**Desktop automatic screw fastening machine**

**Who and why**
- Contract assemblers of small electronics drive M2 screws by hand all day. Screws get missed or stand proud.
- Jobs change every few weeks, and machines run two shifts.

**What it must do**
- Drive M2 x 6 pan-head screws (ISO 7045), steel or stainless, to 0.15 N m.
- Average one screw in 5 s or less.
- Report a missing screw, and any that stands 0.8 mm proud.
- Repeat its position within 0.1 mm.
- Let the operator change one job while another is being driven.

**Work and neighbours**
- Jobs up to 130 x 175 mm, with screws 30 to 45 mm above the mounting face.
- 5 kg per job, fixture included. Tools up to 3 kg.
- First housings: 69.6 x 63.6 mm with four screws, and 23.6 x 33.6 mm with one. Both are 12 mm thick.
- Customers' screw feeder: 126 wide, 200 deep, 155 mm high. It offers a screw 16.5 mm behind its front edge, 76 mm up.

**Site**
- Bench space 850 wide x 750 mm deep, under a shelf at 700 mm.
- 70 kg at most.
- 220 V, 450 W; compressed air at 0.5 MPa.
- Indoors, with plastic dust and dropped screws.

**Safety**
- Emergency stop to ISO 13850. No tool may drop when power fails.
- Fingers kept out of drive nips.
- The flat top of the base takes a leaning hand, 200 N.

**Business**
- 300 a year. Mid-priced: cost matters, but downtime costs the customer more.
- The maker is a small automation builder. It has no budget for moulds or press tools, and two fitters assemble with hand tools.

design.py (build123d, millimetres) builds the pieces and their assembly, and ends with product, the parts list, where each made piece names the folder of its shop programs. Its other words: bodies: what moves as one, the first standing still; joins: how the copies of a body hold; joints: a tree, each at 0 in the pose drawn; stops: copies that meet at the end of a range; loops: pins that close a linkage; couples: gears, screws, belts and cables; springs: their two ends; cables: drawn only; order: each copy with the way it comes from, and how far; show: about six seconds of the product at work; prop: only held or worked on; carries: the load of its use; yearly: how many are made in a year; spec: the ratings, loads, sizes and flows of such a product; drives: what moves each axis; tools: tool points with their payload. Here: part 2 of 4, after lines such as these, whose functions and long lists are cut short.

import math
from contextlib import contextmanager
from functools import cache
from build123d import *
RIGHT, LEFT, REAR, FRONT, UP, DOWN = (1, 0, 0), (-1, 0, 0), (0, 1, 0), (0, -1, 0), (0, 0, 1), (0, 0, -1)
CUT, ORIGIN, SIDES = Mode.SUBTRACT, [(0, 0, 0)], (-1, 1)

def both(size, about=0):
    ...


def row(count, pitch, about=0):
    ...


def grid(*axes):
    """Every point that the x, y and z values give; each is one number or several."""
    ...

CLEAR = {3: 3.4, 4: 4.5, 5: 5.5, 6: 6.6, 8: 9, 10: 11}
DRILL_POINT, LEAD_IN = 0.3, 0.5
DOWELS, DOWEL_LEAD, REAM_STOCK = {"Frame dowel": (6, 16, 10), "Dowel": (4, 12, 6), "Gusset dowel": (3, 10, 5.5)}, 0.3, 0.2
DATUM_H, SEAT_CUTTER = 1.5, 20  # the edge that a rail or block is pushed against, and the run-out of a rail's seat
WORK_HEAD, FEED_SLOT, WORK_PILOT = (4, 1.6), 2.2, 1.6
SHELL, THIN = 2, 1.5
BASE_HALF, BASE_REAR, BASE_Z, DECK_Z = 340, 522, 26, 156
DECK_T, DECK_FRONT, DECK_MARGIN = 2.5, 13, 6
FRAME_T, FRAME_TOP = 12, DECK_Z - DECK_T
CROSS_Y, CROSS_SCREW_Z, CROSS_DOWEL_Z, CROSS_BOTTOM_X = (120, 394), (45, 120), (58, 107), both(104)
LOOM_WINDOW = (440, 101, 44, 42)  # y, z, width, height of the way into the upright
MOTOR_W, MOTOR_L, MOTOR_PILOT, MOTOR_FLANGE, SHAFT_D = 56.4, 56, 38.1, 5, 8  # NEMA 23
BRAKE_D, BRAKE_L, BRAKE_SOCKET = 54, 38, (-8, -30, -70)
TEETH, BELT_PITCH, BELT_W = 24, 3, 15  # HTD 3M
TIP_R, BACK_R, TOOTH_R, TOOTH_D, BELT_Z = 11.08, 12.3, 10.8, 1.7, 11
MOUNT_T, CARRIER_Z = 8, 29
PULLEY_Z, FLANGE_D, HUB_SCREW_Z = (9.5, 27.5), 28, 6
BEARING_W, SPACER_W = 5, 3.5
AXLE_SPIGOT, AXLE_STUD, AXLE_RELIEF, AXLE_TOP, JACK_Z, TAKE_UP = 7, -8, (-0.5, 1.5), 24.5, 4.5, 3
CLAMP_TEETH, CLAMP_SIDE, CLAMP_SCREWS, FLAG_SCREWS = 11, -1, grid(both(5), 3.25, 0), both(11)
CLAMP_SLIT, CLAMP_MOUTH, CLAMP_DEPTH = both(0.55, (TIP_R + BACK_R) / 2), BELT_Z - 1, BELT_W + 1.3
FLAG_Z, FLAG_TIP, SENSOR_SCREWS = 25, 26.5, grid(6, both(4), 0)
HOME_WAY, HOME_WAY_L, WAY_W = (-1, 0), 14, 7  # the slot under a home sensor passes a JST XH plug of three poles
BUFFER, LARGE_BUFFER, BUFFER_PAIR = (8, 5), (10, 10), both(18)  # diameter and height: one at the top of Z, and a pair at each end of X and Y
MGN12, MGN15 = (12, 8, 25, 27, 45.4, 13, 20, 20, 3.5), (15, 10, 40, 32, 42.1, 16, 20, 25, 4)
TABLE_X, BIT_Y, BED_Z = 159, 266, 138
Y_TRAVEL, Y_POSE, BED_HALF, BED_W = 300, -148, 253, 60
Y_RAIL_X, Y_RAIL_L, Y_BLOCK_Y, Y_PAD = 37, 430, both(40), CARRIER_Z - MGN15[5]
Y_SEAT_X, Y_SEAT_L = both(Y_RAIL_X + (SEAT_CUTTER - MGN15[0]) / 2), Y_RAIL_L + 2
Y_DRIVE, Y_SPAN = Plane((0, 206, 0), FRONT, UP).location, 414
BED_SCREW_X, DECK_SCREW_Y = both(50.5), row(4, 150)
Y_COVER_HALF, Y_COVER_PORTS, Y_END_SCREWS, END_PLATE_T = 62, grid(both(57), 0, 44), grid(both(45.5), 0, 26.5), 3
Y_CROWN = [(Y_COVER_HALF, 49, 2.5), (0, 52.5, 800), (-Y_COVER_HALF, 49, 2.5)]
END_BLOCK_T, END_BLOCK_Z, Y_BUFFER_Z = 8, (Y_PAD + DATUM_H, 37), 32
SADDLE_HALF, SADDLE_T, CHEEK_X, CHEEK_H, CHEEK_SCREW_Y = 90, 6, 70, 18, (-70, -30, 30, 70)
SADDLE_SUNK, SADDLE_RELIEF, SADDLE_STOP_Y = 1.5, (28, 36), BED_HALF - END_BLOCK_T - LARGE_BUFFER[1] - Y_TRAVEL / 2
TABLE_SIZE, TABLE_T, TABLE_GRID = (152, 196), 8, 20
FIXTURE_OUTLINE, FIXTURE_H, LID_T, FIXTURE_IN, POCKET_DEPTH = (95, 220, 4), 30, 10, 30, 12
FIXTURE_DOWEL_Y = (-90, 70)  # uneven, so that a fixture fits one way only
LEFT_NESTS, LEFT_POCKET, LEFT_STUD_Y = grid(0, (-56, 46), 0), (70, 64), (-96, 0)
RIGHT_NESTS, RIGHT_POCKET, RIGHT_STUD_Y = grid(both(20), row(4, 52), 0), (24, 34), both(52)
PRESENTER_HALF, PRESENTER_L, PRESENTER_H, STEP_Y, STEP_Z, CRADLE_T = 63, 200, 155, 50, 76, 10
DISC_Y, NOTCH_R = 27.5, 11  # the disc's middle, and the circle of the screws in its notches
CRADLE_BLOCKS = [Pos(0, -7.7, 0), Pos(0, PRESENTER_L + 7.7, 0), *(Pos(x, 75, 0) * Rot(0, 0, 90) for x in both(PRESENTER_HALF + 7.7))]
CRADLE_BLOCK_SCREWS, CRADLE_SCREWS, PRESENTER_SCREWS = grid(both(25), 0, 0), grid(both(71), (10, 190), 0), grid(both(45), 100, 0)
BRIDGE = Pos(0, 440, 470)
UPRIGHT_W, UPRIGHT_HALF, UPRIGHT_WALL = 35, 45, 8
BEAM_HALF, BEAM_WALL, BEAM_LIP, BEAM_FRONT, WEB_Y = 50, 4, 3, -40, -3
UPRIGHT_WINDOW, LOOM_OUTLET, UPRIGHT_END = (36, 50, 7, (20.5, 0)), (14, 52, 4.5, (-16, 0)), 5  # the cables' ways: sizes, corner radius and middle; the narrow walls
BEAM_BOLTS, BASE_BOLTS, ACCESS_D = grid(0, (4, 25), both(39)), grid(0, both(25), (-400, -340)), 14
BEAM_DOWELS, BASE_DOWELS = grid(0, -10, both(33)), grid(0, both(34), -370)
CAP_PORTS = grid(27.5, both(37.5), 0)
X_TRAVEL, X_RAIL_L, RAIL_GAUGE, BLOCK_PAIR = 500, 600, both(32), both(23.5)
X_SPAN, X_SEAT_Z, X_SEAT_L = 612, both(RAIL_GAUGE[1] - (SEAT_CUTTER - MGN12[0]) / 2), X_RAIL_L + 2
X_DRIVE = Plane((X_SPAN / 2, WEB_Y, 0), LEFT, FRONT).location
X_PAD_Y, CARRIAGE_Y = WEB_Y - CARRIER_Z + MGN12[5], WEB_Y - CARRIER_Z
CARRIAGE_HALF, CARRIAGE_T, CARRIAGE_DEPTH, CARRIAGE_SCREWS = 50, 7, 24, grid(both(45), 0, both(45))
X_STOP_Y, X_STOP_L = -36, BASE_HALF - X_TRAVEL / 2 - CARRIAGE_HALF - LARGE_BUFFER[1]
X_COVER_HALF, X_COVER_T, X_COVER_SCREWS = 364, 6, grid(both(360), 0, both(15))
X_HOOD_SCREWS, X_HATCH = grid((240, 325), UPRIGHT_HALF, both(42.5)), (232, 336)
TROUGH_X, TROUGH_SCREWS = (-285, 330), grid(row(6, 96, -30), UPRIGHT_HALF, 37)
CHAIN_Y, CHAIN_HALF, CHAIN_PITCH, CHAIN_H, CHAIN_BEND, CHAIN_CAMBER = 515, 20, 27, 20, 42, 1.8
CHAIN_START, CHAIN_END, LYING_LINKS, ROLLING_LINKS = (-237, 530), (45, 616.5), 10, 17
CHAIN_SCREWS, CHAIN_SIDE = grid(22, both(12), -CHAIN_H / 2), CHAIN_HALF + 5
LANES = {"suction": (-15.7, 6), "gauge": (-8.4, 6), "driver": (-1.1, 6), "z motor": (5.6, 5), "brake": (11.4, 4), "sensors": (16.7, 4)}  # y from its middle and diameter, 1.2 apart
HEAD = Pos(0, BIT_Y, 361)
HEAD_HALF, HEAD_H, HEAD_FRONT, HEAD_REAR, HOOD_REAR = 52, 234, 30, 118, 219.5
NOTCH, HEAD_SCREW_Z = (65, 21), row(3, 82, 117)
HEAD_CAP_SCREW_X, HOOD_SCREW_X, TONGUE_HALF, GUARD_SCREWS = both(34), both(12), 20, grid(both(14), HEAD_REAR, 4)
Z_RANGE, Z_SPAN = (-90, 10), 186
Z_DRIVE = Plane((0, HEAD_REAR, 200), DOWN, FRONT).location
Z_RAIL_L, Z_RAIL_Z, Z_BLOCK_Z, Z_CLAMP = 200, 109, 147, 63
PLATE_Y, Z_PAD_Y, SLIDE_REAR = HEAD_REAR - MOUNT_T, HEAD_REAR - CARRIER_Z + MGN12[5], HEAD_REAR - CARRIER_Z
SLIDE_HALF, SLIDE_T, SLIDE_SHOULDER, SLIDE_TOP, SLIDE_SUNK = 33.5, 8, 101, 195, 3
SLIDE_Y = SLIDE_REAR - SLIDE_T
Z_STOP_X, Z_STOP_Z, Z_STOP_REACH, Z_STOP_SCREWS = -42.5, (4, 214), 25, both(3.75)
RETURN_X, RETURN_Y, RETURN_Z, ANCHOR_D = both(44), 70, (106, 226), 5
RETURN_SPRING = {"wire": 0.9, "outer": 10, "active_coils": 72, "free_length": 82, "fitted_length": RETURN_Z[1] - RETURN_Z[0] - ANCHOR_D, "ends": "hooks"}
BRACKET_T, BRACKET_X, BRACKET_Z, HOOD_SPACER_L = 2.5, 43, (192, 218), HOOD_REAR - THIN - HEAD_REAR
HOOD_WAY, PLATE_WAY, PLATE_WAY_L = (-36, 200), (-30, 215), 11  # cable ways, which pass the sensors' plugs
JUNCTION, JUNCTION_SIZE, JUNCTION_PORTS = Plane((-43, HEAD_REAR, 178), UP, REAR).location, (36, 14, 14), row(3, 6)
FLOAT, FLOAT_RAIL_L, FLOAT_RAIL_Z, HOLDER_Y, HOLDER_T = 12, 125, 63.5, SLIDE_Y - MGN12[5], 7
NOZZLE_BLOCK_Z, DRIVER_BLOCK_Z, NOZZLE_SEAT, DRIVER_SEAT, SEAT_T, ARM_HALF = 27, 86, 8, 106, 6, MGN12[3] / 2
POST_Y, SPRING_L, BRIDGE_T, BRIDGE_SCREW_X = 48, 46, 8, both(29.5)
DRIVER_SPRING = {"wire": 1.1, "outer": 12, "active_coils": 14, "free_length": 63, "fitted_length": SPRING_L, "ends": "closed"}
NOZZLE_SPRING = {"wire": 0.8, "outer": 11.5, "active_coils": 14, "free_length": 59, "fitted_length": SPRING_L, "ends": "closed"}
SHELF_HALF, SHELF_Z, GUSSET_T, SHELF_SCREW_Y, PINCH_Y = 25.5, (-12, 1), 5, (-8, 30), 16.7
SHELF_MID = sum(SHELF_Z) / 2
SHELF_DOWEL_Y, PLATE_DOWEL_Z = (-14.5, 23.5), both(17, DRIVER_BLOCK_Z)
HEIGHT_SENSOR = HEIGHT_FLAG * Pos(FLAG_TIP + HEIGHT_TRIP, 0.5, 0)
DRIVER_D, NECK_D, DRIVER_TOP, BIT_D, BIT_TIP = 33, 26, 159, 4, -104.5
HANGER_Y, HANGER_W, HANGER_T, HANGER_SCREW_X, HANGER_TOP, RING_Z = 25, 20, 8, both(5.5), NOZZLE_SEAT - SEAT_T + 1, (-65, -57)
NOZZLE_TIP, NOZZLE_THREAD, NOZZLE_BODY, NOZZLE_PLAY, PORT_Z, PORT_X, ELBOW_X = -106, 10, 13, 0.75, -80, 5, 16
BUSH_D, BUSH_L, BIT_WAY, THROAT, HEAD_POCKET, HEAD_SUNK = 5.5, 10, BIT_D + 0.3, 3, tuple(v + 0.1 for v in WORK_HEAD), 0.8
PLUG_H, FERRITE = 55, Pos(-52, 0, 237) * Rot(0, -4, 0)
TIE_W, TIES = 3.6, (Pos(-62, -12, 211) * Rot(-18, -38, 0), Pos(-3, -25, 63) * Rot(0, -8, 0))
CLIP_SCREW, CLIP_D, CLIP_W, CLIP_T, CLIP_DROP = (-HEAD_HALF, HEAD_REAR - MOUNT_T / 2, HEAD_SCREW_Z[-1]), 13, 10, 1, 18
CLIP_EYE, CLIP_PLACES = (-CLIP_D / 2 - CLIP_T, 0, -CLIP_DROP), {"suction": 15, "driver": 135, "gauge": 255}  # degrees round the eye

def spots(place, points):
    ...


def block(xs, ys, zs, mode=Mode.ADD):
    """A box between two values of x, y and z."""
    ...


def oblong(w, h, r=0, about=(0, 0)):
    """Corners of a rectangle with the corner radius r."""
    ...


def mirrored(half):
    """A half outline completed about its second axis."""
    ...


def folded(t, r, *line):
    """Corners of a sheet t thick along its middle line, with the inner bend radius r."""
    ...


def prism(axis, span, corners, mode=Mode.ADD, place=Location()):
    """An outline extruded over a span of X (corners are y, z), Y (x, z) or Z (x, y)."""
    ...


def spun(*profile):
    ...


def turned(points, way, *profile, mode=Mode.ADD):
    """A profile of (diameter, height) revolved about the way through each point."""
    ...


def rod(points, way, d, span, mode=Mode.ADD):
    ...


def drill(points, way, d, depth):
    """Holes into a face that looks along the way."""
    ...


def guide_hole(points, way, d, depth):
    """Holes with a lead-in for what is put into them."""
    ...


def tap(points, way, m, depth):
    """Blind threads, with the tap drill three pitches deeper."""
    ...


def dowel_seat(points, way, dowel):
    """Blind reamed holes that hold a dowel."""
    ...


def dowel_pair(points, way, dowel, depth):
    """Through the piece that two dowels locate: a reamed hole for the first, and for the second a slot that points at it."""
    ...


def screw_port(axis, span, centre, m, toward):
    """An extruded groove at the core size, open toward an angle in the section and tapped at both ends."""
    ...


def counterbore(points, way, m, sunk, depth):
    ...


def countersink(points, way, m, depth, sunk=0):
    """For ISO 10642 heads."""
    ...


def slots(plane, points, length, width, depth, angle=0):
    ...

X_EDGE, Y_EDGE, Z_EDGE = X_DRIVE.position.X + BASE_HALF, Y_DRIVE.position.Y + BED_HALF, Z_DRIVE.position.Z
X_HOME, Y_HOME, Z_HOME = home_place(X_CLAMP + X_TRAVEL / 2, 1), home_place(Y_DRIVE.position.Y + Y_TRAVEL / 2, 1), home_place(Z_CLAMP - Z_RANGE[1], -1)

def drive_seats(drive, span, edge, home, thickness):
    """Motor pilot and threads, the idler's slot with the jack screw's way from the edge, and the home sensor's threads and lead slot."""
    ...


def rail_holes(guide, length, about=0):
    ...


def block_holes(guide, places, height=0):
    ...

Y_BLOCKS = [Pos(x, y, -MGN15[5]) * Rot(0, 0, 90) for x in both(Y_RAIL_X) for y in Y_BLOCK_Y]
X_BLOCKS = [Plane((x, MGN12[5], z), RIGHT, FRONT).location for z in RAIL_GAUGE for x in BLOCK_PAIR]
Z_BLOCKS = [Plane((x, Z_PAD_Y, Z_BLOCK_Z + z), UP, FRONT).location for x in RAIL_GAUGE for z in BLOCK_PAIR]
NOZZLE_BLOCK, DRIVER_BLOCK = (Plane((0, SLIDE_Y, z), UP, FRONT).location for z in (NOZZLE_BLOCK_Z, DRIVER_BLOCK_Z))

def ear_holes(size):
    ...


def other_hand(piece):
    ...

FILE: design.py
def make_stepper_rotor(braked=False):
    with BuildPart() as rotor:
        turned(ORIGIN, UP, (SHAFT_D - 1, 24), (SHAFT_D, 23.5), (SHAFT_D, -10), (35, -10), (35, -46), (SHAFT_D, -46), (SHAFT_D, -53))
        block((SHAFT_D / 2 - 0.5, SHAFT_D), both(4), (3, 24), CUT)
        if braked:
            turned(grid(0, 0, -MOTOR_L), DOWN, (SHAFT_D, -4), (SHAFT_D, 6), (40, 6), (40, 8), (SHAFT_D, 8), (SHAFT_D, 14))
    return rotor.part


def make_motor_brake():
    """Springs clamp the disc on the rotor's tail until the coil draws the armature back."""
    x, y, z = BRAKE_SOCKET
    tail = grid(0, 0, -MOTOR_L)
    with BuildPart() as brake:
        turned(tail, DOWN, (BRAKE_D, 0), (BRAKE_D, BRAKE_L - 1), (BRAKE_D - 2, BRAKE_L))
        block(both(4, x), (y - 4, -22), (z, z + 10))
        turned(tail, DOWN, (10, 0), (10, 5.85), (42, 5.85), (42, 8.15), (20, 8.15), (20, BRAKE_L - 3), mode=CUT)
    return brake.part


def toothed_rim():
    low, high = PULLEY_Z
    rod(ORIGIN, UP, 2 * TIP_R, PULLEY_Z)
    with Locations((0, 0, (low + high) / 2)), PolarLocations(TOOTH_R, TEETH):
        Cylinder(0.95, high - low, mode=CUT)
    for z in (low, high - 1):
        rod(ORIGIN, UP, FLANGE_D, (z, z + 1))


def make_pulley():
    with BuildPart() as pulley:
        toothed_rim()
        rod(ORIGIN, UP, 18, (2.5, PULLEY_Z[0]))
        guide_hole(grid(0, 0, 2.5), DOWN, SHAFT_D + 0.02, PULLEY_Z[1])
        for way in (RIGHT, REAR):
            rod(grid(0, 0, HUB_SCREW_Z), way, 3, (0, 9), CUT)
    return pulley.part


BEARING_Z = (MOUNT_T + SPACER_W, MOUNT_T + 2 * SPACER_W + BEARING_W)


def make_idler():
    land = (BEARING_Z[0] + BEARING_W, BEARING_Z[1])
    with BuildPart() as idler:
        toothed_rim()
        rod(ORIGIN, UP, 14, land, CUT)
        for mouth, shoulder, way in zip(PULLEY_Z, land, (DOWN, UP)):
            guide_hole(grid(0, 0, mouth), way, 15.99, abs(shoulder - mouth))  # 16 N7 for bearing 688
    return idler.part


def make_ring(bore, outside, height):
    with BuildPart() as ring:
        rod(ORIGIN, UP, outside, (0, height))
        drill(ORIGIN, DOWN, bore, height)
    return ring.part


def make_idler_spacer():
    return make_ring(8.2, 10.4, SPACER_W)


def make_idler_axle():
    """A jack screw draws its spigot along the slot, and a nut on its stud locks it there."""
    low, high = AXLE_RELIEF
    with BuildPart() as axle:
        turned(ORIGIN, UP, (3.8, AXLE_STUD), (5, AXLE_STUD + 0.6), (5, low), (3.9, low), (3.9, high), (AXLE_SPIGOT - 0.6, high), (AXLE_SPIGOT, high + 0.3), (AXLE_SPIGOT, MOUNT_T),
               (15, MOUNT_T), (15, MOUNT_T + 1), (10.4, MOUNT_T + 1), (10.4, BEARING_Z[0]), (7.99, BEARING_Z[0]), (7.99, AXLE_TOP - 0.5), (7, AXLE_TOP))
        tap(grid(0, 0, AXLE_TOP), UP, 4, 8)
        rod(grid(0, 0, JACK_Z), RIGHT, 3, both(AXLE_SPIGOT), CUT)
    return axle.part


def make_belt(span):
    teeth = [(x, y) for x in range(0, span + 1, BELT_PITCH) for y in both(TOOTH_R)]
    teeth += [(x + side * TOOTH_R * math.sin(a), TOOTH_R * math.cos(a)) for x, side in ((0, -1), (span, 1)) for a in (k * math.tau / TEETH for k in range(1, TEETH // 2))]
    with BuildPart() as belt:
        with BuildSketch(Plane.XY.offset(BELT_Z)):
            with Locations((span / 2, 0)):
                SlotCenterToCenter(span, 2 * BACK_R)
                SlotCenterToCenter(span, 2 * TIP_R, mode=CUT)
            with Locations(*teeth):
                Circle(TOOTH_D / 2)
        extrude(amount=BELT_W)
    return belt.part


def make_belt_clamp():
    """The belt is pushed edgewise into the slit, which squeezes its back by a tenth; its teeth lie in the grooves and carry the pull."""
    half = CLAMP_TEETH * BELT_PITCH / 2
    with BuildPart() as clamp:
        block(both(half), (CLAMP_SIDE, BACK_R + 4), (CLAMP_MOUTH, CARRIER_Z))
        block(both(half), CLAMP_SLIT, (CLAMP_MOUTH, CLAMP_MOUTH + CLAMP_DEPTH), CUT)
        turned(grid(row(CLAMP_TEETH, BELT_PITCH), TOOTH_R, CLAMP_MOUTH), UP, (TOOTH_D, 0), (TOOTH_D, CLAMP_DEPTH), (0, CLAMP_DEPTH + DRILL_POINT * TOOTH_D), mode=CUT)
        tap(spots(Pos(0, 0, CARRIER_Z), CLAMP_SCREWS), UP, 4, 11.5)
        tap(grid(FLAG_SCREWS, CLAMP_SIDE, FLAG_Z), FRONT, 3, 5)
    return clamp.part


def make_flag():
    """From the plane that its sensor stands on."""
    z = FLAG_Z - MOUNT_T
    with BuildPart() as flag:
        prism("Y", both(0.5), [(-15, z - 3.5, 1), (17, z - 3.5, 1), (17, 6.5, 1), (FLAG_TIP, 6.5, 1), (FLAG_TIP, z + 3.5, 1), (-15, z + 3.5, 1)])
        drill(grid(FLAG_SCREWS, 0.5, z), REAR, CLEAR[3], 1)
    return flag.part


def make_slot_sensor():
    with BuildPart() as sensor:
        block((-3, 9), both(6.7), (0, 2))
        block(both(3), both(6.7), (2, 12))
        block(both(3), both(3), (5.5, 12), CUT)
        drill(SENSOR_SCREWS, DOWN, 3.2, 2)
    return sensor.part


def make_buffer(d, height):
    return spun((d - 1, height), (d, height - 1), (d, 0), (4, 0), (4, -6))


def make_rail(guide, length):
    width, height = guide[:2]
    with BuildPart() as rail:
        prism("X", both(length / 2), mirrored([(width / 2, 0), (width / 2, height - 3.5), (width / 2 - 1, height - 2.5), (width / 2, height - 1.5), (width / 2, height)]))
        turned(grid(rail_holes(guide, length), 0, height), UP, (6, 0), (6, -4.5), (3.5, -4.5), (3.5, -height), mode=CUT)
    return rail.part


def make_guide_block(guide):
    rail_w, rail_h, _, width, length, height = guide[:6]
    flank = rail_w / 2 + 0.03
    with BuildPart() as runner:
        block(both(length / 2 - 6.5), both(width / 2), (height / 4, height))
        block(both(length / 2), both(width / 2 - 0.5), (height / 4, height - 0.5))
        prism("X", both(length / 2), mirrored([(flank, 0), (flank, rail_h - 3.5), (flank - 1, rail_h - 2.5), (flank, rail_h - 1.5), (flank, rail_h + 0.5)]), CUT)
        drill(block_holes(guide, [Location()]), UP, 3, guide[8])
    return runner.part


# ---------------------------------------------------------------- Y units

def make_y_bed():
    """An extrusion with side baffles, ledges for the decks, and pads in which the rails' seats and datum edges are milled"""
    ledge, pad, datum = FRAME_TOP - BED_Z, Y_PAD + DATUM_H, Y_RAIL_X - MGN15[0] / 2
    with BuildPart() as bed:
        prism("Y", both(BED_HALF), mirrored([(BED_W, 0, 1), (BED_W, ledge - 5, 1), (BED_W + 12, ledge - 5, 0.5), (BED_W + 12, ledge, 0.5), (BED_W, ledge), (BED_W, CARRIER_Z - 1.5, 1), (BED_W - 4, CARRIER_Z - 1.5, 1),
                                             (BED_W - 4, MOUNT_T, 0.5), (Y_RAIL_X + 8, MOUNT_T, 0.5), (Y_RAIL_X + 8, pad), (datum - 2, pad), (datum - 2, MOUNT_T, 0.5)]))
        slots(Plane.XY.offset(Y_PAD), grid(Y_SEAT_X, 0, 0), Y_SEAT_L + SEAT_CUTTER, SEAT_CUTTER, DATUM_H, 90)
        drive_seats(Y_DRIVE, Y_SPAN, Y_EDGE, Y_HOME, MOUNT_T)
        dowel_pair([(0, y - BIT_Y, MOUNT_T) for y in CROSS_Y], UP, "Frame dowel", MOUNT_T)
        tap(grid(both(Y_RAIL_X), rail_holes(MGN15, Y_RAIL_L), Y_PAD), UP, 3, 8)
        drill(grid(both(Y_RAIL_X), both(BED_HALF - END_BLOCK_T / 2), pad), UP, 4, pad)
        drill([(x, y - BIT_Y, 0) for x in BED_SCREW_X for y in CROSS_Y], DOWN, CLEAR[5], MOUNT_T)
        drill(grid(both(BED_W + 0.5 + DECK_MARGIN), DECK_SCREW_Y, ledge), UP, 3, 5)
    return bed.part


def make_y_end_block():
    with BuildPart() as end:
        block(both(52), (0, END_BLOCK_T), END_BLOCK_Z)
        rod(grid(both(Y_RAIL_X), END_BLOCK_T / 2, 0), UP, CLEAR[4], END_BLOCK_Z, CUT)
        drill(Y_END_SCREWS + grid(BUFFER_PAIR, 0, Y_BUFFER_Z), FRONT, 4, END_BLOCK_T)
    return end.part


def make_y_end_plate():
    with BuildPart() as plate:
        prism("Y", (-END_PLATE_T, 0), [(-Y_COVER_HALF, DECK_Z - BED_Z + 0.3, 1), (Y_COVER_HALF, DECK_Z - BED_Z + 0.3, 1), *Y_CROWN])
        drill(Y_COVER_PORTS, REAR, CLEAR[3], END_PLATE_T)
        drill(Y_END_SCREWS, REAR, CLEAR[4], END_PLATE_T)
    return plate.part


def make_y_cover():
    skirt = CARRIER_Z + SADDLE_T + 1.5
    inside = [(53.5, 47.3, 1), (53.5, 40.5, 2), (Y_COVER_HALF - 2, 40.5, 1), (Y_COVER_HALF - 2, skirt, 0.5), (Y_COVER_HALF, skirt, 0.5)]
    with BuildPart() as cover:
        prism("Y", both(BED_HALF), [*inside, *Y_CROWN, *mirrored(inside)[len(inside):], (0, 50.3, 800)])
        for (x, _, z), toward in zip(Y_COVER_PORTS, (-60, -120)):
            screw_port("Y", both(BED_HALF), (x, z), 3, toward)
    return cover.part


def make_saddle():
    """Under the cover its ends are cut back for the buffers"""
    end = mirrored([(CHEEK_X + 4, SADDLE_HALF), (SADDLE_RELIEF[1], SADDLE_HALF), (SADDLE_RELIEF[0], SADDLE_STOP_Y, 8)])
    with BuildPart() as saddle:
        prism("Z", (0, SADDLE_T), end + [(-c[0], -c[1], *c[2:]) for c in end])
        counterbore(block_holes(MGN15, Y_BLOCKS, SADDLE_T), UP, 3, SADDLE_SUNK, SADDLE_T)
        drill(spots(Rot(0, 0, -90), CLAMP_SCREWS), DOWN, CLEAR[4], SADDLE_T)
        drill(grid(both(CHEEK_X), CHEEK_SCREW_Y, 0), DOWN, 4, SADDLE_T)
    return saddle.part


def make_table_cheek():
    with BuildPart() as cheek:
        block(both(4), both(SADDLE_HALF), (0, CHEEK_H))
        drill(grid(0, CHEEK_SCREW_Y, 0), DOWN, CLEAR[4], CHEEK_H)
    return cheek.part


TABLE_DOWELS = grid(both(FIXTURE_IN), FIXTURE_DOWEL_Y, TABLE_T)


def make_table():
    d, _, sunk = DOWELS["Dowel"]
    with BuildPart() as table:
        prism("Z", (0, TABLE_T), oblong(*TABLE_SIZE, 4))
        drill(grid(row(7, TABLE_GRID), row(9, TABLE_GRID), TABLE_T), UP, 4, TABLE_T)
        turned(TABLE_DOWELS, UP, (d + 2 * DOWEL_LEAD, 0), (d, -DOWEL_LEAD), (d, -sunk), (d - REAM_STOCK, -sunk), (d - REAM_STOCK, -TABLE_T), mode=CUT)
        countersink(grid(both(CHEEK_X), CHEEK_SCREW_Y, TABLE_T), UP, 4, TABLE_T, sunk=0.5)
    return table.part


def fixture_block(nests, pocket, stud_y, finger_slot):
    """A slot across each row of nests bares two sides of the work for finger and thumb."""
    prism("Z", (0, FIXTURE_H), oblong(*FIXTURE_OUTLINE))
    for nest in nests:
        prism("Z", (FIXTURE_H - POCKET_DEPTH, FIXTURE_H), oblong(*pocket, 4.5, nest), CUT)
    for y in sorted({y for _, y, _ in nests}):
        block(both(FIXTURE_OUTLINE[0] / 2), both(finger_slot / 2, y), (FIXTURE_H - POCKET_DEPTH, FIXTURE_H), CUT)
    counterbore(grid(both(FIXTURE_IN), 0, FIXTURE_H), UP, 4, 12, FIXTURE_H)
    tap(grid(0, stud_y, FIXTURE_H), UP, 5, 13)
    turned(grid(0, FIXTURE_DOWEL_Y, 0), UP, (4.1 + 2 * LEAD_IN, 0), (4.1, LEAD_IN), (4.1, 9), (0, 9 + DRILL_POINT * 4.1), mode=CUT)


def make_left_fixture():
    with BuildPart() as fixture:
        fixture_block(LEFT_NESTS, LEFT_POCKET, LEFT_STUD_Y, 30)
    return fixture.part


def make_right_fixture():
    with BuildPart() as fixture:
        fixture_block(RIGHT_NESTS, RIGHT_POCKET, RIGHT_STUD_Y, 22)
    return fixture.part


def make_left_lid():
    window = mirrored([(30, -28, 3.5), (30, -9, 3.5), (25, -9, 1), (25, 9, 1), (30, 9, 3.5), (30, 28, 3.5)])
    with BuildPart() as lid:
        prism("Z", (0, LID_T), oblong(*FIXTURE_OUTLINE))
        for nest in LEFT_NESTS:
            prism("Z", (0, LID_T), window, CUT, Pos(nest))
        guide_hole(grid(0, LEFT_STUD_Y, 0), DOWN, CLEAR[5], LID_T)
    return lid.part


def make_right_lid():
    with BuildPart() as lid:
        prism("Z", (0, LID_T), oblong(*FIXTURE_OUTLINE))
        for nest in RIGHT_NESTS:
            prism("Z", (0, LID_T), oblong(19, 28, 3.5, nest), CUT)
        guide_hole(grid(0, RIGHT_STUD_Y, 0), DOWN, CLEAR[5], LID_T)
    return lid.part


def make_clamp_strip():
    with BuildPart() as strip:
        prism("Z", (0, 1), oblong(19, 180, 3))
        drill(grid(0, RIGHT_STUD_Y, 0), DOWN, CLEAR[5], 1)
    return strip.part


def make_clamp_nut():
    with BuildPart() as nut:
        turned(ORIGIN, UP, (8, 0), (9, 0.5), (9, 6.5), (8, 7))
        drill(ORIGIN, DOWN, 5, 7)
    return nut.part


def make_workpiece(pocket, holes):
    with BuildPart() as work:
        prism("Z", (-POCKET_DEPTH, 0), oblong(pocket[0] - 0.4, pocket[1] - 0.4, 4.5))
        guide_hole(holes, UP, WORK_PILOT, 8)
    return work.part


# ---------------------------------------------------------------- presenter

CRADLE_UNDER_SCREWS = spots(Pos(0, 0, -CRADLE_T), PRESENTER_SCREWS + [p for place in CRADLE_BLOCKS for p in spots(place, CRADLE_BLOCK_SCREWS)])


def make_cradle_plate():
    """Its slots let the pick-up point be set under the bit, which has no Y axis."""
    with BuildPart() as plate:
        prism("Z", (-CRADLE_T, 0), oblong(157, PRESENTER_L + 31, 2, (0, PRESENTER_L / 2)))
        counterbore(CRADLE_UNDER_SCREWS, DOWN, 4, 5, CRADLE_T)
        slots(Plane.XY, CRADLE_SCREWS, CLEAR[4] + 6, CLEAR[4], -CRADLE_T, 90)
    return plate.part


def make_cradle_block():
    with BuildPart() as stop:
        prism("Z", (0, 22), oblong(70, 15, 1.5))
        tap(CRADLE_BLOCK_SCREWS, DOWN, 4, 9)
    return stop.part


def make_presenter_frame():
    with BuildPart() as frame:
        prism("X", both(PRESENTER_HALF), [(0, 0), (PRESENTER_L, 0), (PRESENTER_L, PRESENTER_H, 2), (STEP_Y, PRESENTER_H, 5), (STEP_Y, STEP_Z), (0, STEP_Z, 4)])
        block(both(PRESENTER_HALF - 3), (0, PRESENTER_L - 3), (9, PRESENTER_H), CUT)
        drill(PRESENTER_SCREWS, DOWN, 4, 9)
        for side in SIDES:
            turned([(side * PRESENTER_HALF, y, z) for y, z in ((10, 60), (60, 140), (188, 140), (188, 35), (10, 35))], (side, 0, 0), (6, 0), (5, 1), (2, 1.6))
    return frame.part


def make_presenter_skin():
    with BuildPart() as skin:
        prism("X", both(PRESENTER_HALF - 3), folded(1, 3, (0.5, 9), (0.5, STEP_Z - 0.5), (STEP_Y + 0.5, STEP_Z - 0.5), (STEP_Y + 0.5, PRESENTER_H - 0.5), (PRESENTER_L - 3, PRESENTER_H - 0.5)))
        prism("Y", (0, 5), oblong(30, 40, 3, (0, 67)), CUT)
        block(both(21), (0, 41), (71, STEP_Z), CUT)
        block((-8, 21), (40, STEP_Y + 4), (71, 92), CUT)
        block((-45, 25), (95, 185), (150, PRESENTER_H), CUT)
    return skin.part


def make_presenter_lid():
    with BuildPart() as lid:
        prism("Z", (PRESENTER_H, PRESENTER_H + 1), oblong(76, 96, 3, (-10, 140)))
    return lid.part


def make_presenter_escapement():
    with BuildPart() as escapement:
        block(both(14.5), (1.5, 40), (9, 72))
        block(both(20.5), (0, 40), (72, STEP_Z))
        with Locations((0, DISC_Y, 66)):  # the way of the screws' shanks
            add(make_ring(*both(FEED_SLOT, 2 * NOTCH_R), 10), mode=CUT)
        block(both(4), (DISC_Y + NOTCH_R, 40), (66, STEP_Z), CUT)
        prism("Y", (0, 8), oblong(11, 14, 3, (0, 65)), CUT)
        turned(grid(both(9.5), 1.5, (52, 64)), FRONT, (5.5, 0), (5, 1.2), (2, 2))
    return escapement.part


def make_presenter_disc():
    """Four notches carry one screw at a time from the rail to the pick-up point."""
    with BuildPart() as disc:
        turned(ORIGIN, UP, (25, 0), (25, 1.5), (6, 1.5), (5, 3))
        with PolarLocations(NOTCH_R + 1, 4):
            Box(4, FEED_SLOT, 4, mode=CUT)
    return disc.part


def make_presenter_rail():
    """Rail on two leaf springs, with the hold-down plate over its outlet."""
    with BuildPart() as rail:
        block(both(4), (40.5, 165), (62, STEP_Z + 1.5))
        block(both(FEED_SLOT / 2), (40.5, 165), (66, 80), CUT)
        for y in (52, 88):
            prism("X", both(9), [(y, 9), (y + 1, 9), (y + 13, 63), (y + 12, 63)])
        prism("Y", (36, 75), folded(1, 1, (-3, 81), (19, 81), (19, 91)))
        block((3, 8), (55, 70), (70, 81))
        prism("Y", (45, 46), oblong(8, 9, 2, (17.5, 93)))
        turned(grid(17.5, 45, 94), FRONT, (5.5, 0), (5, 1.2), (2, 2))
    return rail.part


def make_presenter_drum():
    """Its blades lift the screws onto the rail"""
    with BuildPart() as drum:
        turned(ORIGIN, UP, (14, 0), (14, 7), (100, 7), (100, 82))
        rod(ORIGIN, UP, 96, (9, 82), CUT)
        with Locations((0, 0, 45)), PolarLocations(43, 8):
            Box(11, 1.5, 72)
    return drum.part


def make_presenter_motor():
    """Gear motor whose roller turns the drum"""
    with BuildPart() as motor:
        turned(grid(0, 0, 27), REAR, (28, 0), (28, 45), (6, 45), (6, 50), (36, 50), (36, 60))
        block(both(12), (10, 40), (9, 20))
    return motor.part


def make_presenter_brush():
    """Sweeps stray screws off the rail"""
    with BuildPart() as brush:
        rod(grid(0, STEP_Y + 1, 112), REAR, 5, (0, 62))
        block(both(2), (80, 109), (80, 112))
    return brush.part


def make_tile(w, h, t, r=1):
    with BuildPart() as tile:
        prism("Z", (0, t), oblong(w, h, r))
    return tile.part


def make_presenter_switch():
    with BuildPart() as switch:
        prism("Y", both(6), [(-9, 0), (9, 0), (9, 1), (3, 1.5), (-4, 4.5), (-6, 1), (-9, 1)])
    return switch.part


def make_presenter_adjuster():
    with BuildPart() as adjuster:
        prism("Z", (0, 1.5), oblong(12, 12, 1))
        turned(grid(2, -1, 1.5), UP, (6, 0), (5.5, 1.5), (2, 2.4))
    return adjuster.part


# ---------------------------------------------------------------- bridge

UPRIGHT_Z = (20 + THIN - BRIDGE.position.Z, BEAM_HALF - THIN)
UPRIGHT_OUTLINE = [(0, -UPRIGHT_HALF, 1), (UPRIGHT_W, -UPRIGHT_HALF, 9), (UPRIGHT_W, UPRIGHT_HALF, 9), (0, UPRIGHT_HALF, 1)]


def make_right_upright():
    """A hollow extrusion. Its seats on frame and beam, and its inside, stay free of paint."""
    end = UPRIGHT_END - UPRIGHT_HALF
    room = [(UPRIGHT_WALL, end, 1), (23.5, end, 1), (23.5, -33.5, 3), (UPRIGHT_W - BEAM_WALL, -33.5, 1)]
    with BuildPart() as upright:
        prism("Z", UPRIGHT_Z, UPRIGHT_OUTLINE)
        prism("Z", UPRIGHT_Z, room + [(x, -y, r) for x, y, r in reversed(room)], CUT)
        for (x, y, _), toward in zip(CAP_PORTS, (135, -135)):
            screw_port("Z", UPRIGHT_Z, (x, y), 3, toward)
        for pair in (BEAM_DOWELS, BASE_DOWELS):
            dowel_pair(pair, LEFT, "Frame dowel", UPRIGHT_WALL)
        drill(BEAM_BOLTS + BASE_BOLTS, LEFT, CLEAR[8], UPRIGHT_WALL)
        drill(spots(Pos(UPRIGHT_W, 0, 0), BEAM_BOLTS + BASE_BOLTS), RIGHT, ACCESS_D, BEAM_WALL)
        prism("X", (0, UPRIGHT_WALL), oblong(*LOOM_WINDOW[2:], 7, (0, LOOM_WINDOW[1] - BRIDGE.position.Z)), CUT)
        prism("X", (0, UPRIGHT_WALL), oblong(*UPRIGHT_WINDOW), CUT)
        drill(grid(0, X_STOP_Y, BUFFER_PAIR), LEFT, 4, UPRIGHT_WALL)
        drill([(x - BASE_HALF, -UPRIGHT_HALF, z) for x, _, z in X_COVER_SCREWS if x > 0], FRONT, 3, UPRIGHT_END)
    return upright.part


X_JACK = grid(0, WEB_Y - JACK_Z, 0)


def make_left_upright():
    """It is also the loom's duct, and lets a key through to the X belt's jack screw"""
    with BuildPart() as upright:
        add(other_hand(make_right_upright()))
        prism("Y", (UPRIGHT_HALF - UPRIGHT_END - 1, UPRIGHT_HALF), oblong(*LOOM_OUTLET), CUT)
        drill(X_JACK, RIGHT, CLEAR[6], UPRIGHT_WALL)
        drill(spots(Pos(-UPRIGHT_W, 0, 0), X_JACK), LEFT, ACCESS_D, BEAM_WALL)
    return upright.part


def make_upright_cap():
    with BuildPart() as cap:
        prism("Z", (0, THIN), UPRIGHT_OUTLINE)
        drill(CAP_PORTS, DOWN, CLEAR[3], THIN)
    return cap.part


CHAIN_ANCHOR = Pos(CHAIN_START[0], CHAIN_Y, CHAIN_START[1]) * Rot(0, 0, 180)
CHAIN_TOW = Pos(CHAIN_END[0], CHAIN_Y, CHAIN_END[1]) * Rot(0, 0, 180)


def make_beam():
    """An extrusion: a channel for the guides in front, a box for the motor behind. The rails' seats and datum edges are milled."""
    inner, lip, span = BEAM_HALF - BEAM_WALL, BEAM_HALF - BEAM_LIP, both(BASE_HALF)
    pad, datum = X_PAD_Y - DATUM_H, RAIL_GAUGE[1] + MGN12[0] / 2
    upper = [(UPRIGHT_HALF, BEAM_HALF, 2), (BEAM_FRONT, BEAM_HALF, 1.5), (BEAM_FRONT, lip, 1), (WEB_Y - MOUNT_T, lip, 1), (WEB_Y - MOUNT_T, datum + 3, 1), (pad, datum + 3, 0.5), (pad, 20), (WEB_Y - MOUNT_T, 20, 0.5)]
    room = [(UPRIGHT_HALF - BEAM_WALL, inner, 0.5), (32, inner, 1), (32, 32, 4), (18, 32, 4), (18, inner, 1), (11, inner, 1), (11, 32, 4), (WEB_Y, 32, 1)]
    with BuildPart() as beam:
        for corners, mode in ((upper, Mode.ADD), (room, CUT)):
            prism("X", span, corners + [(c[0], -c[1], *c[2:]) for c in reversed(corners)], mode)
        rod(BEAM_BOLTS, RIGHT, 6.8, span, CUT)
        for side in SIDES:
            drill(spots(Pos(side * BASE_HALF, 0, 0), BEAM_BOLTS), (side, 0, 0), 8, 20)
            dowel_seat(spots(Pos(side * BASE_HALF, 0, 0), BEAM_DOWELS), (side, 0, 0), "Frame dowel")
        slots(Plane.XZ.offset(-X_PAD_Y), grid(0, X_SEAT_Z, 0), X_SEAT_L + SEAT_CUTTER, SEAT_CUTTER, DATUM_H)
        drive_seats(X_DRIVE, X_SPAN, X_EDGE, X_HOME, WEB_Y - pad)
        tap(grid(rail_holes(MGN12, X_RAIL_L), X_PAD_Y, RAIL_GAUGE), FRONT, 3, 8)
        prism("Y", (UPRIGHT_HALF - BEAM_WALL, UPRIGHT_HALF), oblong(X_HATCH[1] - X_HATCH[0], 60, 4.5, (sum(X_HATCH) / 2, 0)), CUT)
        drill(grid(-X_SPAN / 2, UPRIGHT_HALF, 0), REAR, ACCESS_D, BEAM_WALL)
        drill(X_HOOD_SCREWS + TROUGH_SCREWS, REAR, 3, BEAM_WALL)
    return beam.part


def make_beam_cover():
    """An extrusion with two fine grooves in front and two ribs behind."""
    t = X_COVER_T
    half = [(27.6, -t), (28, 0.5 - t), (28.4, -t), (39, 0.6 - t, 3), (39, 0, 0.5), (37, 0, 0.5), (37, 2.5 - t, 1), (18.5, 2.2 - t, 0.5), (18.5, 0), (11.5, 0), (11.5, 2.2 - t, 0.5)]
    with BuildPart() as cover:
        prism("X", both(X_COVER_HALF), [(c[1], c[0], *c[2:]) for c in mirrored(half)])
        drill(X_COVER_SCREWS, REAR, CLEAR[3], t)
    return cover.part


def make_motor_cover():
    """Over the X motor's tail and plug, open at its ends for air"""
    with BuildPart() as cover:
        line = [(THIN / 2, -BEAM_HALF), (THIN / 2, -33), (12, -33), (12, 33), (THIN / 2, 33), (THIN / 2, BEAM_HALF)]
        prism("X", (X_HATCH[0] - 2, X_HATCH[1] + 2), folded(THIN, THIN, *line))
        drill(spots(Pos(0, -UPRIGHT_HALF, 0), X_HOOD_SCREWS), FRONT, CLEAR[3], THIN)
    return cover.part


TROUGH_HOLES = [*spots(BRIDGE.inverse() * CHAIN_ANCHOR, CHAIN_SCREWS), (TROUGH_X[1] - 15, CHAIN_Y - BRIDGE.position.Y, BEAM_HALF)]


def make_chain_trough():
    """Carries the chain behind the beam, clear of the Z motor's brake. The hole in its tail holds it on the mill and hangs it for the coat"""
    y, z, rear = UPRIGHT_HALF + SHELL / 2, BEAM_HALF - SHELL / 2, CHAIN_Y - BRIDGE.position.Y + CHAIN_SIDE + 2
    with BuildPart() as trough:
        prism("X", (TROUGH_X[0], X_HATCH[0] - 6), folded(SHELL, SHELL, (y, 29), (y, z), (rear, z)))
        block(TROUGH_X, (UPRIGHT_HALF + 3 * SHELL, rear), both(SHELL / 2, z))
        drill(TROUGH_SCREWS, FRONT, CLEAR[3], SHELL)
        drill(TROUGH_HOLES, UP, CLEAR[3], SHELL)
    return trough.part

def make_x_carriage():
    """Four fingers reach round the beam cover"""
    with BuildPart() as carriage:
        half = [(45, 0), (45, -9), (BEAM_HALF, -9), (BEAM_HALF, -CARRIAGE_DEPTH), (40, -CARRIAGE_DEPTH), (40, -CARRIAGE_T)]
        prism("X", both(CARRIAGE_HALF), [(y, z) for z, y in mirrored(half)])
        block(both(CARRIAGE_HALF - 12), (-CARRIAGE_DEPTH, -CARRIAGE_T), both(BEAM_HALF), CUT)
        drill(block_holes(MGN12, X_BLOCKS), REAR, CLEAR[3], CARRIAGE_T)
        drill([(x, 0, -y) for x, y, _ in CLAMP_SCREWS], REAR, CLEAR[4], CARRIAGE_T)
        tap(spots(Pos(0, -CARRIAGE_DEPTH, 0), CARRIAGE_SCREWS), FRONT, 4, 10)
    return carriage.part


def make_hexagon_spacer(length):
    with BuildPart() as spacer:
        with BuildSketch():
            RegularPolygon(3.5, 6, major_radius=False)
        extrude(amount=length)
        rod(ORIGIN, DOWN, 4, (0, 6))
        drill(grid(0, 0, length), UP, 4, 8)
    return spacer.part


def chain_cheeks(side, pin_x, root_x, outer):
    """One side plate of a link: the outer kind has an eye, the inner kind a pin."""
    span = (side * (CHAIN_SIDE - 2.4), side * CHAIN_SIDE) if outer else (side * CHAIN_HALF, side * (CHAIN_HALF + 2.4))
    rod(grid(pin_x, 0, 0), REAR, CHAIN_H, span)
    block((pin_x, root_x), span, both(CHAIN_H / 2))
    rod(grid(pin_x, 0, 0), REAR, 5.2 if outer else 5, (side * CHAIN_HALF, side * CHAIN_SIDE), CUT if outer else Mode.ADD)


def make_chain_link():
    middle = CHAIN_PITCH / 2
    with BuildPart() as link:
        for side in SIDES:
            chain_cheeks(side, 0, middle, True)
            chain_cheeks(side, CHAIN_PITCH, middle, False)
            block(both(2.5, middle), (side * CHAIN_HALF, side * CHAIN_SIDE), both(CHAIN_H / 2))
            block(both(7, middle), both(CHAIN_HALF), (side * 7.5, side * CHAIN_H / 2))
    return link.part


def make_chain_end(outer):
    with BuildPart() as end:
        for side in SIDES:
            chain_cheeks(side, 0, 13, outer)
            prism("Y", (side * CHAIN_HALF, side * CHAIN_SIDE), [(11, -10), (30, -10), (30, 10), (11, 10)] if outer else [(11, -10), (46, -10), (46, -7), (30, 2), (11, 10)])
        block((14, 30), both(CHAIN_HALF), (-10, -7.5))
        countersink(spots(Pos(0, 0, 2.5), CHAIN_SCREWS), UP, 3, 2.5)
        block((26, 30), both(CHAIN_HALF + 2), (-7.5, 4.5))
        for y, d in LANES.values():
            drill(grid(30, -y, 0), RIGHT, d, 4)
    return end.part


# ---------------------------------------------------------------- head

Z_PLATE_SCREWS = spots(Pos(0, PLATE_Y, BRIDGE.position.Z - HEAD.position.Z), CARRIAGE_SCREWS)
Z_STOP_HOLES = [(Z_STOP_X + x, HEAD_REAR, z) for z in Z_STOP_Z for x in Z_STOP_SCREWS]
EDGE_Y, PLATE_HALF, PLATE_H = HEAD_REAR - MOUNT_T / 2, HEAD_HALF - THIN, HEAD_H - THIN


def make_z_plate():
    """Behind the cover"""
    with BuildPart() as plate:
        block(both(PLATE_HALF), (PLATE_Y, HEAD_REAR), (0, PLATE_H))
        for side in SIDES:
            block((side * 20, side * 39), (Z_PAD_Y, PLATE_Y), both(Z_RAIL_L / 2, Z_RAIL_Z))
            block((side * 20, side * (RAIL_GAUGE[1] - MGN12[0] / 2)), (Z_PAD_Y - DATUM_H, Z_PAD_Y), (Z_RAIL_Z - Z_RAIL_L / 2, 168))
            tap(grid(side * PLATE_HALF, EDGE_Y, HEAD_SCREW_Z), (side, 0, 0), 3, 8)
        drive_seats(Z_DRIVE, Z_SPAN, Z_EDGE, Z_HOME, HEAD_REAR - Z_PAD_Y)
        tap(grid(RAIL_GAUGE, Z_PAD_Y, rail_holes(MGN12, Z_RAIL_L, Z_RAIL_Z)), FRONT, 3, 8)
        counterbore(Z_PLATE_SCREWS, FRONT, 4, 4.2, MOUNT_T)
        drill(Z_STOP_HOLES, REAR, CLEAR[4], MOUNT_T)
        drill(GUARD_SCREWS + spots(JUNCTION, ear_holes(JUNCTION_SIZE)), REAR, 3, MOUNT_T)
        drill(grid(RETURN_X, HEAD_REAR, RETURN_Z[1]) + grid(BRACKET_X, HEAD_REAR, BRACKET_Z), REAR, 4, MOUNT_T)
        slots(Plane.XZ.offset(-HEAD_REAR), [PLATE_WAY], PLATE_WAY_L, WAY_W, MOUNT_T, 90)
        tap(grid(HEAD_CAP_SCREW_X + HOOD_SCREW_X, EDGE_Y, PLATE_H), UP, 3, 8)
    return plate.part


def make_z_stop_block():
    with BuildPart() as stop:
        block(both(7.8), (-Z_STOP_REACH - 5, 0), both(4))
        drill(grid(0, -Z_STOP_REACH, 4), UP, 4, 8)
        tap(grid(Z_STOP_SCREWS, 0, 0), REAR, 4, 9.5)
    return stop.part


BRIDGE_Z = tuple(seat + SPRING_L for seat in (NOZZLE_SEAT, DRIVER_SEAT))


def make_z_slide():
    with BuildPart() as slide:
        prism("Y", (SLIDE_Y, SLIDE_REAR), mirrored([(SLIDE_HALF, 0, 2), (SLIDE_HALF, SLIDE_SHOULDER, 4.5), (49, SLIDE_SHOULDER, 2), (49, SLIDE_TOP, 2)]))
        counterbore(block_holes(MGN12, Z_BLOCKS, SLIDE_T), FRONT, 3, SLIDE_SUNK, SLIDE_T)
        drill(spots(Z_DRIVE * Pos(Z_CLAMP, 0, CARRIER_Z), CLAMP_SCREWS), REAR, CLEAR[4], SLIDE_T)
        drill(grid(0, SLIDE_Y, rail_holes(MGN12, FLOAT_RAIL_L, FLOAT_RAIL_Z)), FRONT, 3, SLIDE_T)
        drill([(x, SLIDE_Y, z + BRIDGE_T / 2) for x in BRIDGE_SCREW_X for z in BRIDGE_Z], FRONT, 3, SLIDE_T)
        drill(spots(HEIGHT_SENSOR, SENSOR_SCREWS), FRONT, 3, SLIDE_T)
        drill(grid(RETURN_X, SLIDE_Y, RETURN_Z[0]), FRONT, 4, SLIDE_T)
    return slide.part


def make_spring_anchor(reach):
    return spun((4, -6), (4, 0), (7, 0), (7, 3), (ANCHOR_D, 3), (ANCHOR_D, reach + 5.5), (7, reach + 5.5), (7, reach + 7.5))


def make_spring(sizes):
    return make_ring(sizes["outer"] - 2 * sizes["wire"], sizes["outer"], sizes["fitted_length"])


def make_return_spring():
    return make_spring(RETURN_SPRING)


def make_driver_spring():
    return make_spring(DRIVER_SPRING)


def make_nozzle_spring():
    return make_spring(NOZZLE_SPRING)


def make_spring_bridge():
    """Straddles the float rail and takes a spring's thrust"""
    post = POST_Y - SLIDE_Y
    with BuildPart() as bridge:
        prism("Z", (0, BRIDGE_T), mirrored([(15, post + 8, 2.5), (15, 0), (SLIDE_HALF, 0), (SLIDE_HALF, -6), (23.5, -6, 2.5), (23.5, post - 8, 6)]))
        drill(grid(0, post, 0), DOWN, 7.3, BRIDGE_T)
        drill(grid(BRIDGE_SCREW_X, 0, BRIDGE_T / 2), REAR, CLEAR[3], 6)
    return bridge.part


def make_spring_post():
    """Its shoulder ends the float; the washer on its top sets the rest position."""
    top = SPRING_L + BRIDGE_T
    with BuildPart() as post:
        turned(ORIGIN, UP, (8.4, 0), (9, 0.3), (9, SPRING_L - FLOAT), (7, SPRING_L - FLOAT), (7, top - 0.3), (6.4, top))
        drill(ORIGIN, DOWN, 5, top)
    return post.part


def block_datum(span):
    """The ledge of a holder that bears on the reference side of its guide block."""
    block((ARM_HALF, ARM_HALF + 3), (HOLDER_Y - HOLDER_T, HOLDER_Y + DATUM_H), span)


def make_driver_plate():
    span = (DRIVER_BLOCK_Z - 22, DRIVER_SEAT)
    with BuildPart() as plate:
        block(both(SHELF_HALF), (HOLDER_Y - HOLDER_T, HOLDER_Y), span)
        block_datum(span)
        block(both(SHELF_HALF), (POST_Y - 7, HOLDER_Y), (DRIVER_SEAT - SEAT_T, DRIVER_SEAT))
        drill(block_holes(MGN12, [DRIVER_BLOCK]), REAR, CLEAR[3], HOLDER_T)
        drill(grid(0, POST_Y, DRIVER_SEAT), UP, 4, SEAT_T)
        for side in SIDES:
            tap(gusset_holes(side * SHELF_HALF), (side, 0, 0), 3, 8)
            dowel_seat(plate_dowels(side * SHELF_HALF), (side, 0, 0), "Gusset dowel")
    return plate.part


def gusset_holes(x):
    return [(x, SLIDE_Y - FLAG_Z + MOUNT_T, DRIVER_BLOCK_Z + z) for z in FLAG_SCREWS]


def plate_dowels(x):
    return grid(x, HOLDER_Y - HOLDER_T / 2, PLATE_DOWEL_Z)


def shelf_dowels(x):
    return grid(x, SHELF_DOWEL_Y, SHELF_MID)


def make_right_gusset():
    with BuildPart() as gusset:
        prism("X", (0, GUSSET_T), [(-18, SHELF_Z[0], 1), (44, SHELF_Z[0], 6), (HOLDER_Y, 20, 6), (HOLDER_Y, DRIVER_SEAT + 1, 2), (54, DRIVER_SEAT + 1, 2), (36, 6, 4.5), (-18, 6, 3)])
        drill(gusset_holes(0), LEFT, CLEAR[3], GUSSET_T)
        for pair in (plate_dowels(GUSSET_T), shelf_dowels(GUSSET_T)):
            dowel_pair(pair, RIGHT, "Gusset dowel", GUSSET_T)
        countersink(grid(GUSSET_T, SHELF_SCREW_Y, SHELF_MID), RIGHT, 3, GUSSET_T)
        drill(grid(0, PINCH_Y, SHELF_MID), LEFT, 5.5, GUSSET_T)  # for the key of the driver's clamp screw
    return gusset.part


def make_left_gusset():
    return other_hand(make_right_gusset())


def make_driver_clamp():
    """Slit toward the rear; a cross screw draws it shut on the driver's neck."""
    notch = ARM_HALF + 2  # the nozzle arm floats in it
    with BuildPart() as clamp:
        prism("Z", SHELF_Z, mirrored([(SHELF_HALF, -19, 1), (SHELF_HALF, 36), (notch, 36), (notch, 20.5, 2.5), (2.5, 20.5), (2.5, 0)]))
        rod(ORIGIN, UP, NECK_D, SHELF_Z, CUT)
        counterbore(grid(SHELF_HALF, PINCH_Y, SHELF_MID), RIGHT, 4, 7.5, SHELF_HALF)
        tap(grid(-2.5, PINCH_Y, SHELF_MID), RIGHT, 4, 11)
        for side in SIDES:
            tap(grid(side * SHELF_HALF, SHELF_SCREW_Y, SHELF_MID), (side, 0, 0), 3, 6.5)
            dowel_seat(shelf_dowels(side * SHELF_HALF), (side, 0, 0), "Gusset dowel")
    return clamp.part


def make_nozzle_arm():
    front, under, top = HANGER_Y - HANGER_T / 2, NOZZLE_SEAT - SEAT_T, NOZZLE_BLOCK_Z + 14
    with BuildPart() as arm:
        prism("X", both(ARM_HALF), [(front, under), (HOLDER_Y, under), (HOLDER_Y, top), (HOLDER_Y - HOLDER_T, top), (HOLDER_Y - HOLDER_T, NOZZLE_SEAT, 5.5), (front, NOZZLE_SEAT)])
        block_datum((under, top))
        block(both(ARM_HALF), both(HANGER_T / 2, HANGER_Y), (under, HANGER_TOP), CUT)
        drill(block_holes(MGN12, [NOZZLE_BLOCK]), REAR, CLEAR[3], HOLDER_T)
        drill(grid(0, POST_Y, NOZZLE_SEAT), UP, 4, SEAT_T)
        drill(grid(HANGER_SCREW_X, HANGER_Y, NOZZLE_SEAT), UP, CLEAR[4], SEAT_T)
    return arm.part


HANGER_L = HANGER_TOP - RING_Z[1]


def make_nozzle_hanger():
    with BuildPart() as hanger:
        block(both(HANGER_W / 2), both(HANGER_T / 2), (0, HANGER_L))
        tap(grid(HANGER_SCREW_X, 0, HANGER_L), UP, 4, 9.5)
        tap(grid(HANGER_SCREW_X, 0, 0), DOWN, 4, 9.5)
    return hanger.part


def make_nozzle_holder():
    """The nozzle lies loose in its eye, and centres itself on the bit before its nut is tightened."""
    t = RING_Z[1] - RING_Z[0]
    with BuildPart() as holder:
        prism("Z", (0, t), mirrored([(HANGER_W / 2 - 1, -9, 8), (HANGER_W / 2 + 2, HANGER_Y + 6, 1)]))
        drill(ORIGIN, DOWN, NOZZLE_THREAD + 2 * NOZZLE_PLAY, t)
        countersink(grid(HANGER_SCREW_X, HANGER_Y, 0), DOWN, 4, t)
    return holder.part


NOZZLE_TOP, NOZZLE_RELIEF = 13, (5, 7.5)


def make_nozzle():
    """A bush on the bit's shank closes the top; air is drawn past its slim end. The flats are the seats of the elbows' gaskets."""
    tip, port, seat = NOZZLE_TIP - RING_Z[0], PORT_Z - RING_Z[0], NOZZLE_TOP - BUSH_L
    (pocket, deep), core = HEAD_POCKET, BUSH_D - REAM_STOCK
    with BuildPart() as nozzle:
        turned(ORIGIN, UP, (8.6, NOZZLE_TOP), (NOZZLE_THREAD, NOZZLE_TOP - 0.7), (NOZZLE_THREAD, NOZZLE_RELIEF[1]), (8.4, NOZZLE_RELIEF[1]), (8.4, NOZZLE_RELIEF[0]), (NOZZLE_THREAD, NOZZLE_RELIEF[0]),
               (NOZZLE_THREAD, 0), (15, 0), (15, -3), (NOZZLE_BODY, -3), (NOZZLE_BODY, -21), (7.5, -21), (7.5, -30), (6, -30), (6, tip))
        turned(ORIGIN, UP, (BUSH_D + 2 * DOWEL_LEAD, NOZZLE_TOP), (BUSH_D, NOZZLE_TOP - DOWEL_LEAD), (BUSH_D, seat), (core, seat), (core, seat - 1), (BIT_WAY, seat - 1 - DRILL_POINT * (core - BIT_WAY)),
               (BIT_WAY, -20), (THROAT, -20 - DRILL_POINT * (BIT_WAY - THROAT)), (THROAT, tip + deep + DRILL_POINT * (pocket - THROAT)),
               (pocket, tip + deep), (pocket, tip + LEAD_IN), (pocket + 2 * LEAD_IN, tip), mode=CUT)
        for side in SIDES:
            block((side * PORT_X, side * 8), both(6), (-21, port + 5), CUT)
        rod(grid(0, 0, port), RIGHT, 5, both(PORT_X), CUT)
    return nozzle.part


def make_nozzle_nut():
    with BuildPart() as nut:
        turned(ORIGIN, UP, (14, 0), (15, 0.5), (15, 4), (14, 4.5))
        drill(ORIGIN, DOWN, NOZZLE_THREAD, 4.5)
    return nut.part


def make_elbow_stem():
    with BuildPart() as stem:
        with BuildSketch(Plane.YZ):
            RegularPolygon(4, 6, major_radius=False)
        extrude(amount=6)
        rod(ORIGIN, LEFT, 5, (0, 3))
        rod(ORIGIN, RIGHT, 5.55, (6, 10))
        rod(ORIGIN, RIGHT, 2.5, (-3, 10), CUT)
    return stem.part


def make_elbow_body():
    with BuildPart() as elbow:
        rod(ORIGIN, RIGHT, 8, (6, ELBOW_X))
        turned(grid(ELBOW_X, 0, 0), UP, (8, -5), (11, -3), (11, 13))
        turned(ORIGIN, RIGHT, (5.5, 6), (5.5, 10), (2.5, 10), (2.5, ELBOW_X), mode=CUT)
        turned(grid(ELBOW_X, 0, 0), UP, (4, -2), (4, 8), (7.5, 8), (7.5, 13), mode=CUT)
    return elbow.part


def make_elbow_collar():
    with BuildPart() as collar:
        turned(grid(ELBOW_X, 0, 0), UP, (7.55, 8), (7.55, 13), (9.5, 13), (9.5, 15), (13, 15.5), (13, 17.5), (11, 18.5))
        turned(grid(ELBOW_X, 0, 0), UP, (4, 8), (4, 14), (6.1, 14), (6.1, 18.5), mode=CUT)
    return collar.part


def make_driver_body():
    with BuildPart() as body:
        for z, w, r in ((SHELF_Z[1], DRIVER_D, 14), (60, DRIVER_D, 13), (110, DRIVER_D, 10), (DRIVER_TOP, DRIVER_D - 2.5, 8)):
            with BuildSketch(Plane.XY.offset(z)):
                RectangleRounded(w, w, r)
        loft()
        fillet(body.edges().group_by(Axis.Z)[-1], 2)
        slots(Plane.XZ.offset(DRIVER_D / 2 - 1.5), [(x, 42) for x in row(3, 5)], 64, 2, 3, 90)
        prism("Y", (-DRIVER_D, 1.5 - DRIVER_D / 2), oblong(16, 24, 2, (0, 128)), CUT)
        turned(grid(0, 0, 92), FRONT, (12, 14), (12, 17.5), (8, 19))
        rod(ORIGIN, UP, 24, (SHELF_Z[1], 120), CUT)
    return body.part


def make_driver_nose():
    """Gear and clutch case with the neck and the torque collar."""
    neck = NECK_D - 0.04
    with BuildPart() as nose:
        turned(ORIGIN, UP, (24, 120), (24, SHELF_Z[1]), (neck, SHELF_Z[1]), (neck, LEAD_IN - 13), (neck - 2 * LEAD_IN, -13), (19, -13), (19, -16), (23, -16), (25, -17), (25, -31), (23, -32))
        with Locations((0, 0, -24)), PolarLocations(12.8, 18):
            Cylinder(0.8, 16, mode=CUT)
        turned(ORIGIN, UP, (9.1, -32), (9.1, 9.9), (20.4, 9.9), (20.4, 110.1), mode=CUT)
    return nose.part


def make_driver_spindle():
    """Armature, bit lock and the 4 mm cross bit."""
    with BuildPart() as spindle:
        turned(ORIGIN, UP, (20, 110), (20, 10), (9, 10), (9, -32.3), (11, -32.3), (11, -36), (BIT_D, -36), (BIT_D, -65), (2, -66), (2, BIT_TIP + 2), (0.6, BIT_TIP))
        for x, y, _ in grid(both(1.3), both(1.3), 0):
            block(both(1, x), both(1, y), (BIT_TIP, BIT_TIP + 4), CUT)
    return spindle.part


def make_driver_plug():
    ribs = [(d, z + dz) for z in range(26, PLUG_H - 3, 4) for d, dz in ((9, 0), (11, 1), (11, 2.5), (9, 3.5))]
    with BuildPart() as connector:
        turned(ORIGIN, UP, (15, 0), (15, 3), (20, 3), (20, 8), (14, 8), (14, 24), *ribs, (7, PLUG_H))
        with Locations((0, 0, 5.5)), PolarLocations(11, 10):
            Cylinder(2, 5, mode=CUT)
    return connector.part


def make_ferrite():
    """Two half shells, with a seam and two latch windows."""
    with BuildPart() as ferrite:
        turned(ORIGIN, RIGHT, (10, -20), (11, -17.5), (17, -17.5), (19, -16), (19, 16), (17, 17.5), (11, 17.5), (10, 20))
        rod(ORIGIN, RIGHT, 6.1, both(20), CUT)
        for side in SIDES:
            block(both(17.5), both(0.2), (side * 9, side * 10), CUT)
            block(both(1, side * 11), (-10, -8), (-2, 0), CUT)
    return ferrite.part


def make_cable_tie():
    with BuildPart() as tie:
        with BuildSketch(Plane.XY.offset(-TIE_W / 2)):
            SlotOverall(14, 8)
            with Locations((0, -5.5)):
                Rectangle(5, 4)
            SlotOverall(12, 6, mode=CUT)
        extrude(amount=TIE_W)
    return tie.part


def make_loom_clip():
    """Holds both tubes and the driver's lead clear of the beam and the lying chain"""
    with BuildPart() as clip:
        prism("X", (-2 * CLIP_T, 0), mirrored([(CLIP_W / 2, -CLIP_DROP), (CLIP_W / 2, CLIP_W / 2, 3)]))
        rod([CLIP_EYE], REAR, CLIP_D + 2 * CLIP_T, both(CLIP_W / 2))
        rod([CLIP_EYE], REAR, CLIP_D, both(CLIP_W / 2), CUT)
        drill(ORIGIN, RIGHT, CLEAR[3], 2 * CLIP_T)
    return clip.part


def make_right_head_cover():
    """The halves meet behind the driver, and each comes off sideways, as there is no room to lift them under a shelf."""
    x, y = HEAD_HALF - THIN / 2, HEAD_FRONT + THIN / 2
    with BuildPart() as cover:
        prism("Z", (0, PLATE_H), folded(THIN, 10, (0.25, y), (x, y), (x, HEAD_REAR)))
        prism("Y", both(THIN, y), oblong(NOTCH[0], 2 * NOTCH[1], 3), CUT)
        rod(grid(0, EDGE_Y, HEAD_SCREW_Z), RIGHT, CLEAR[3], both(HEAD_HALF), CUT)
    return cover.part


def make_left_head_cover():
    return other_hand(make_right_head_cover())
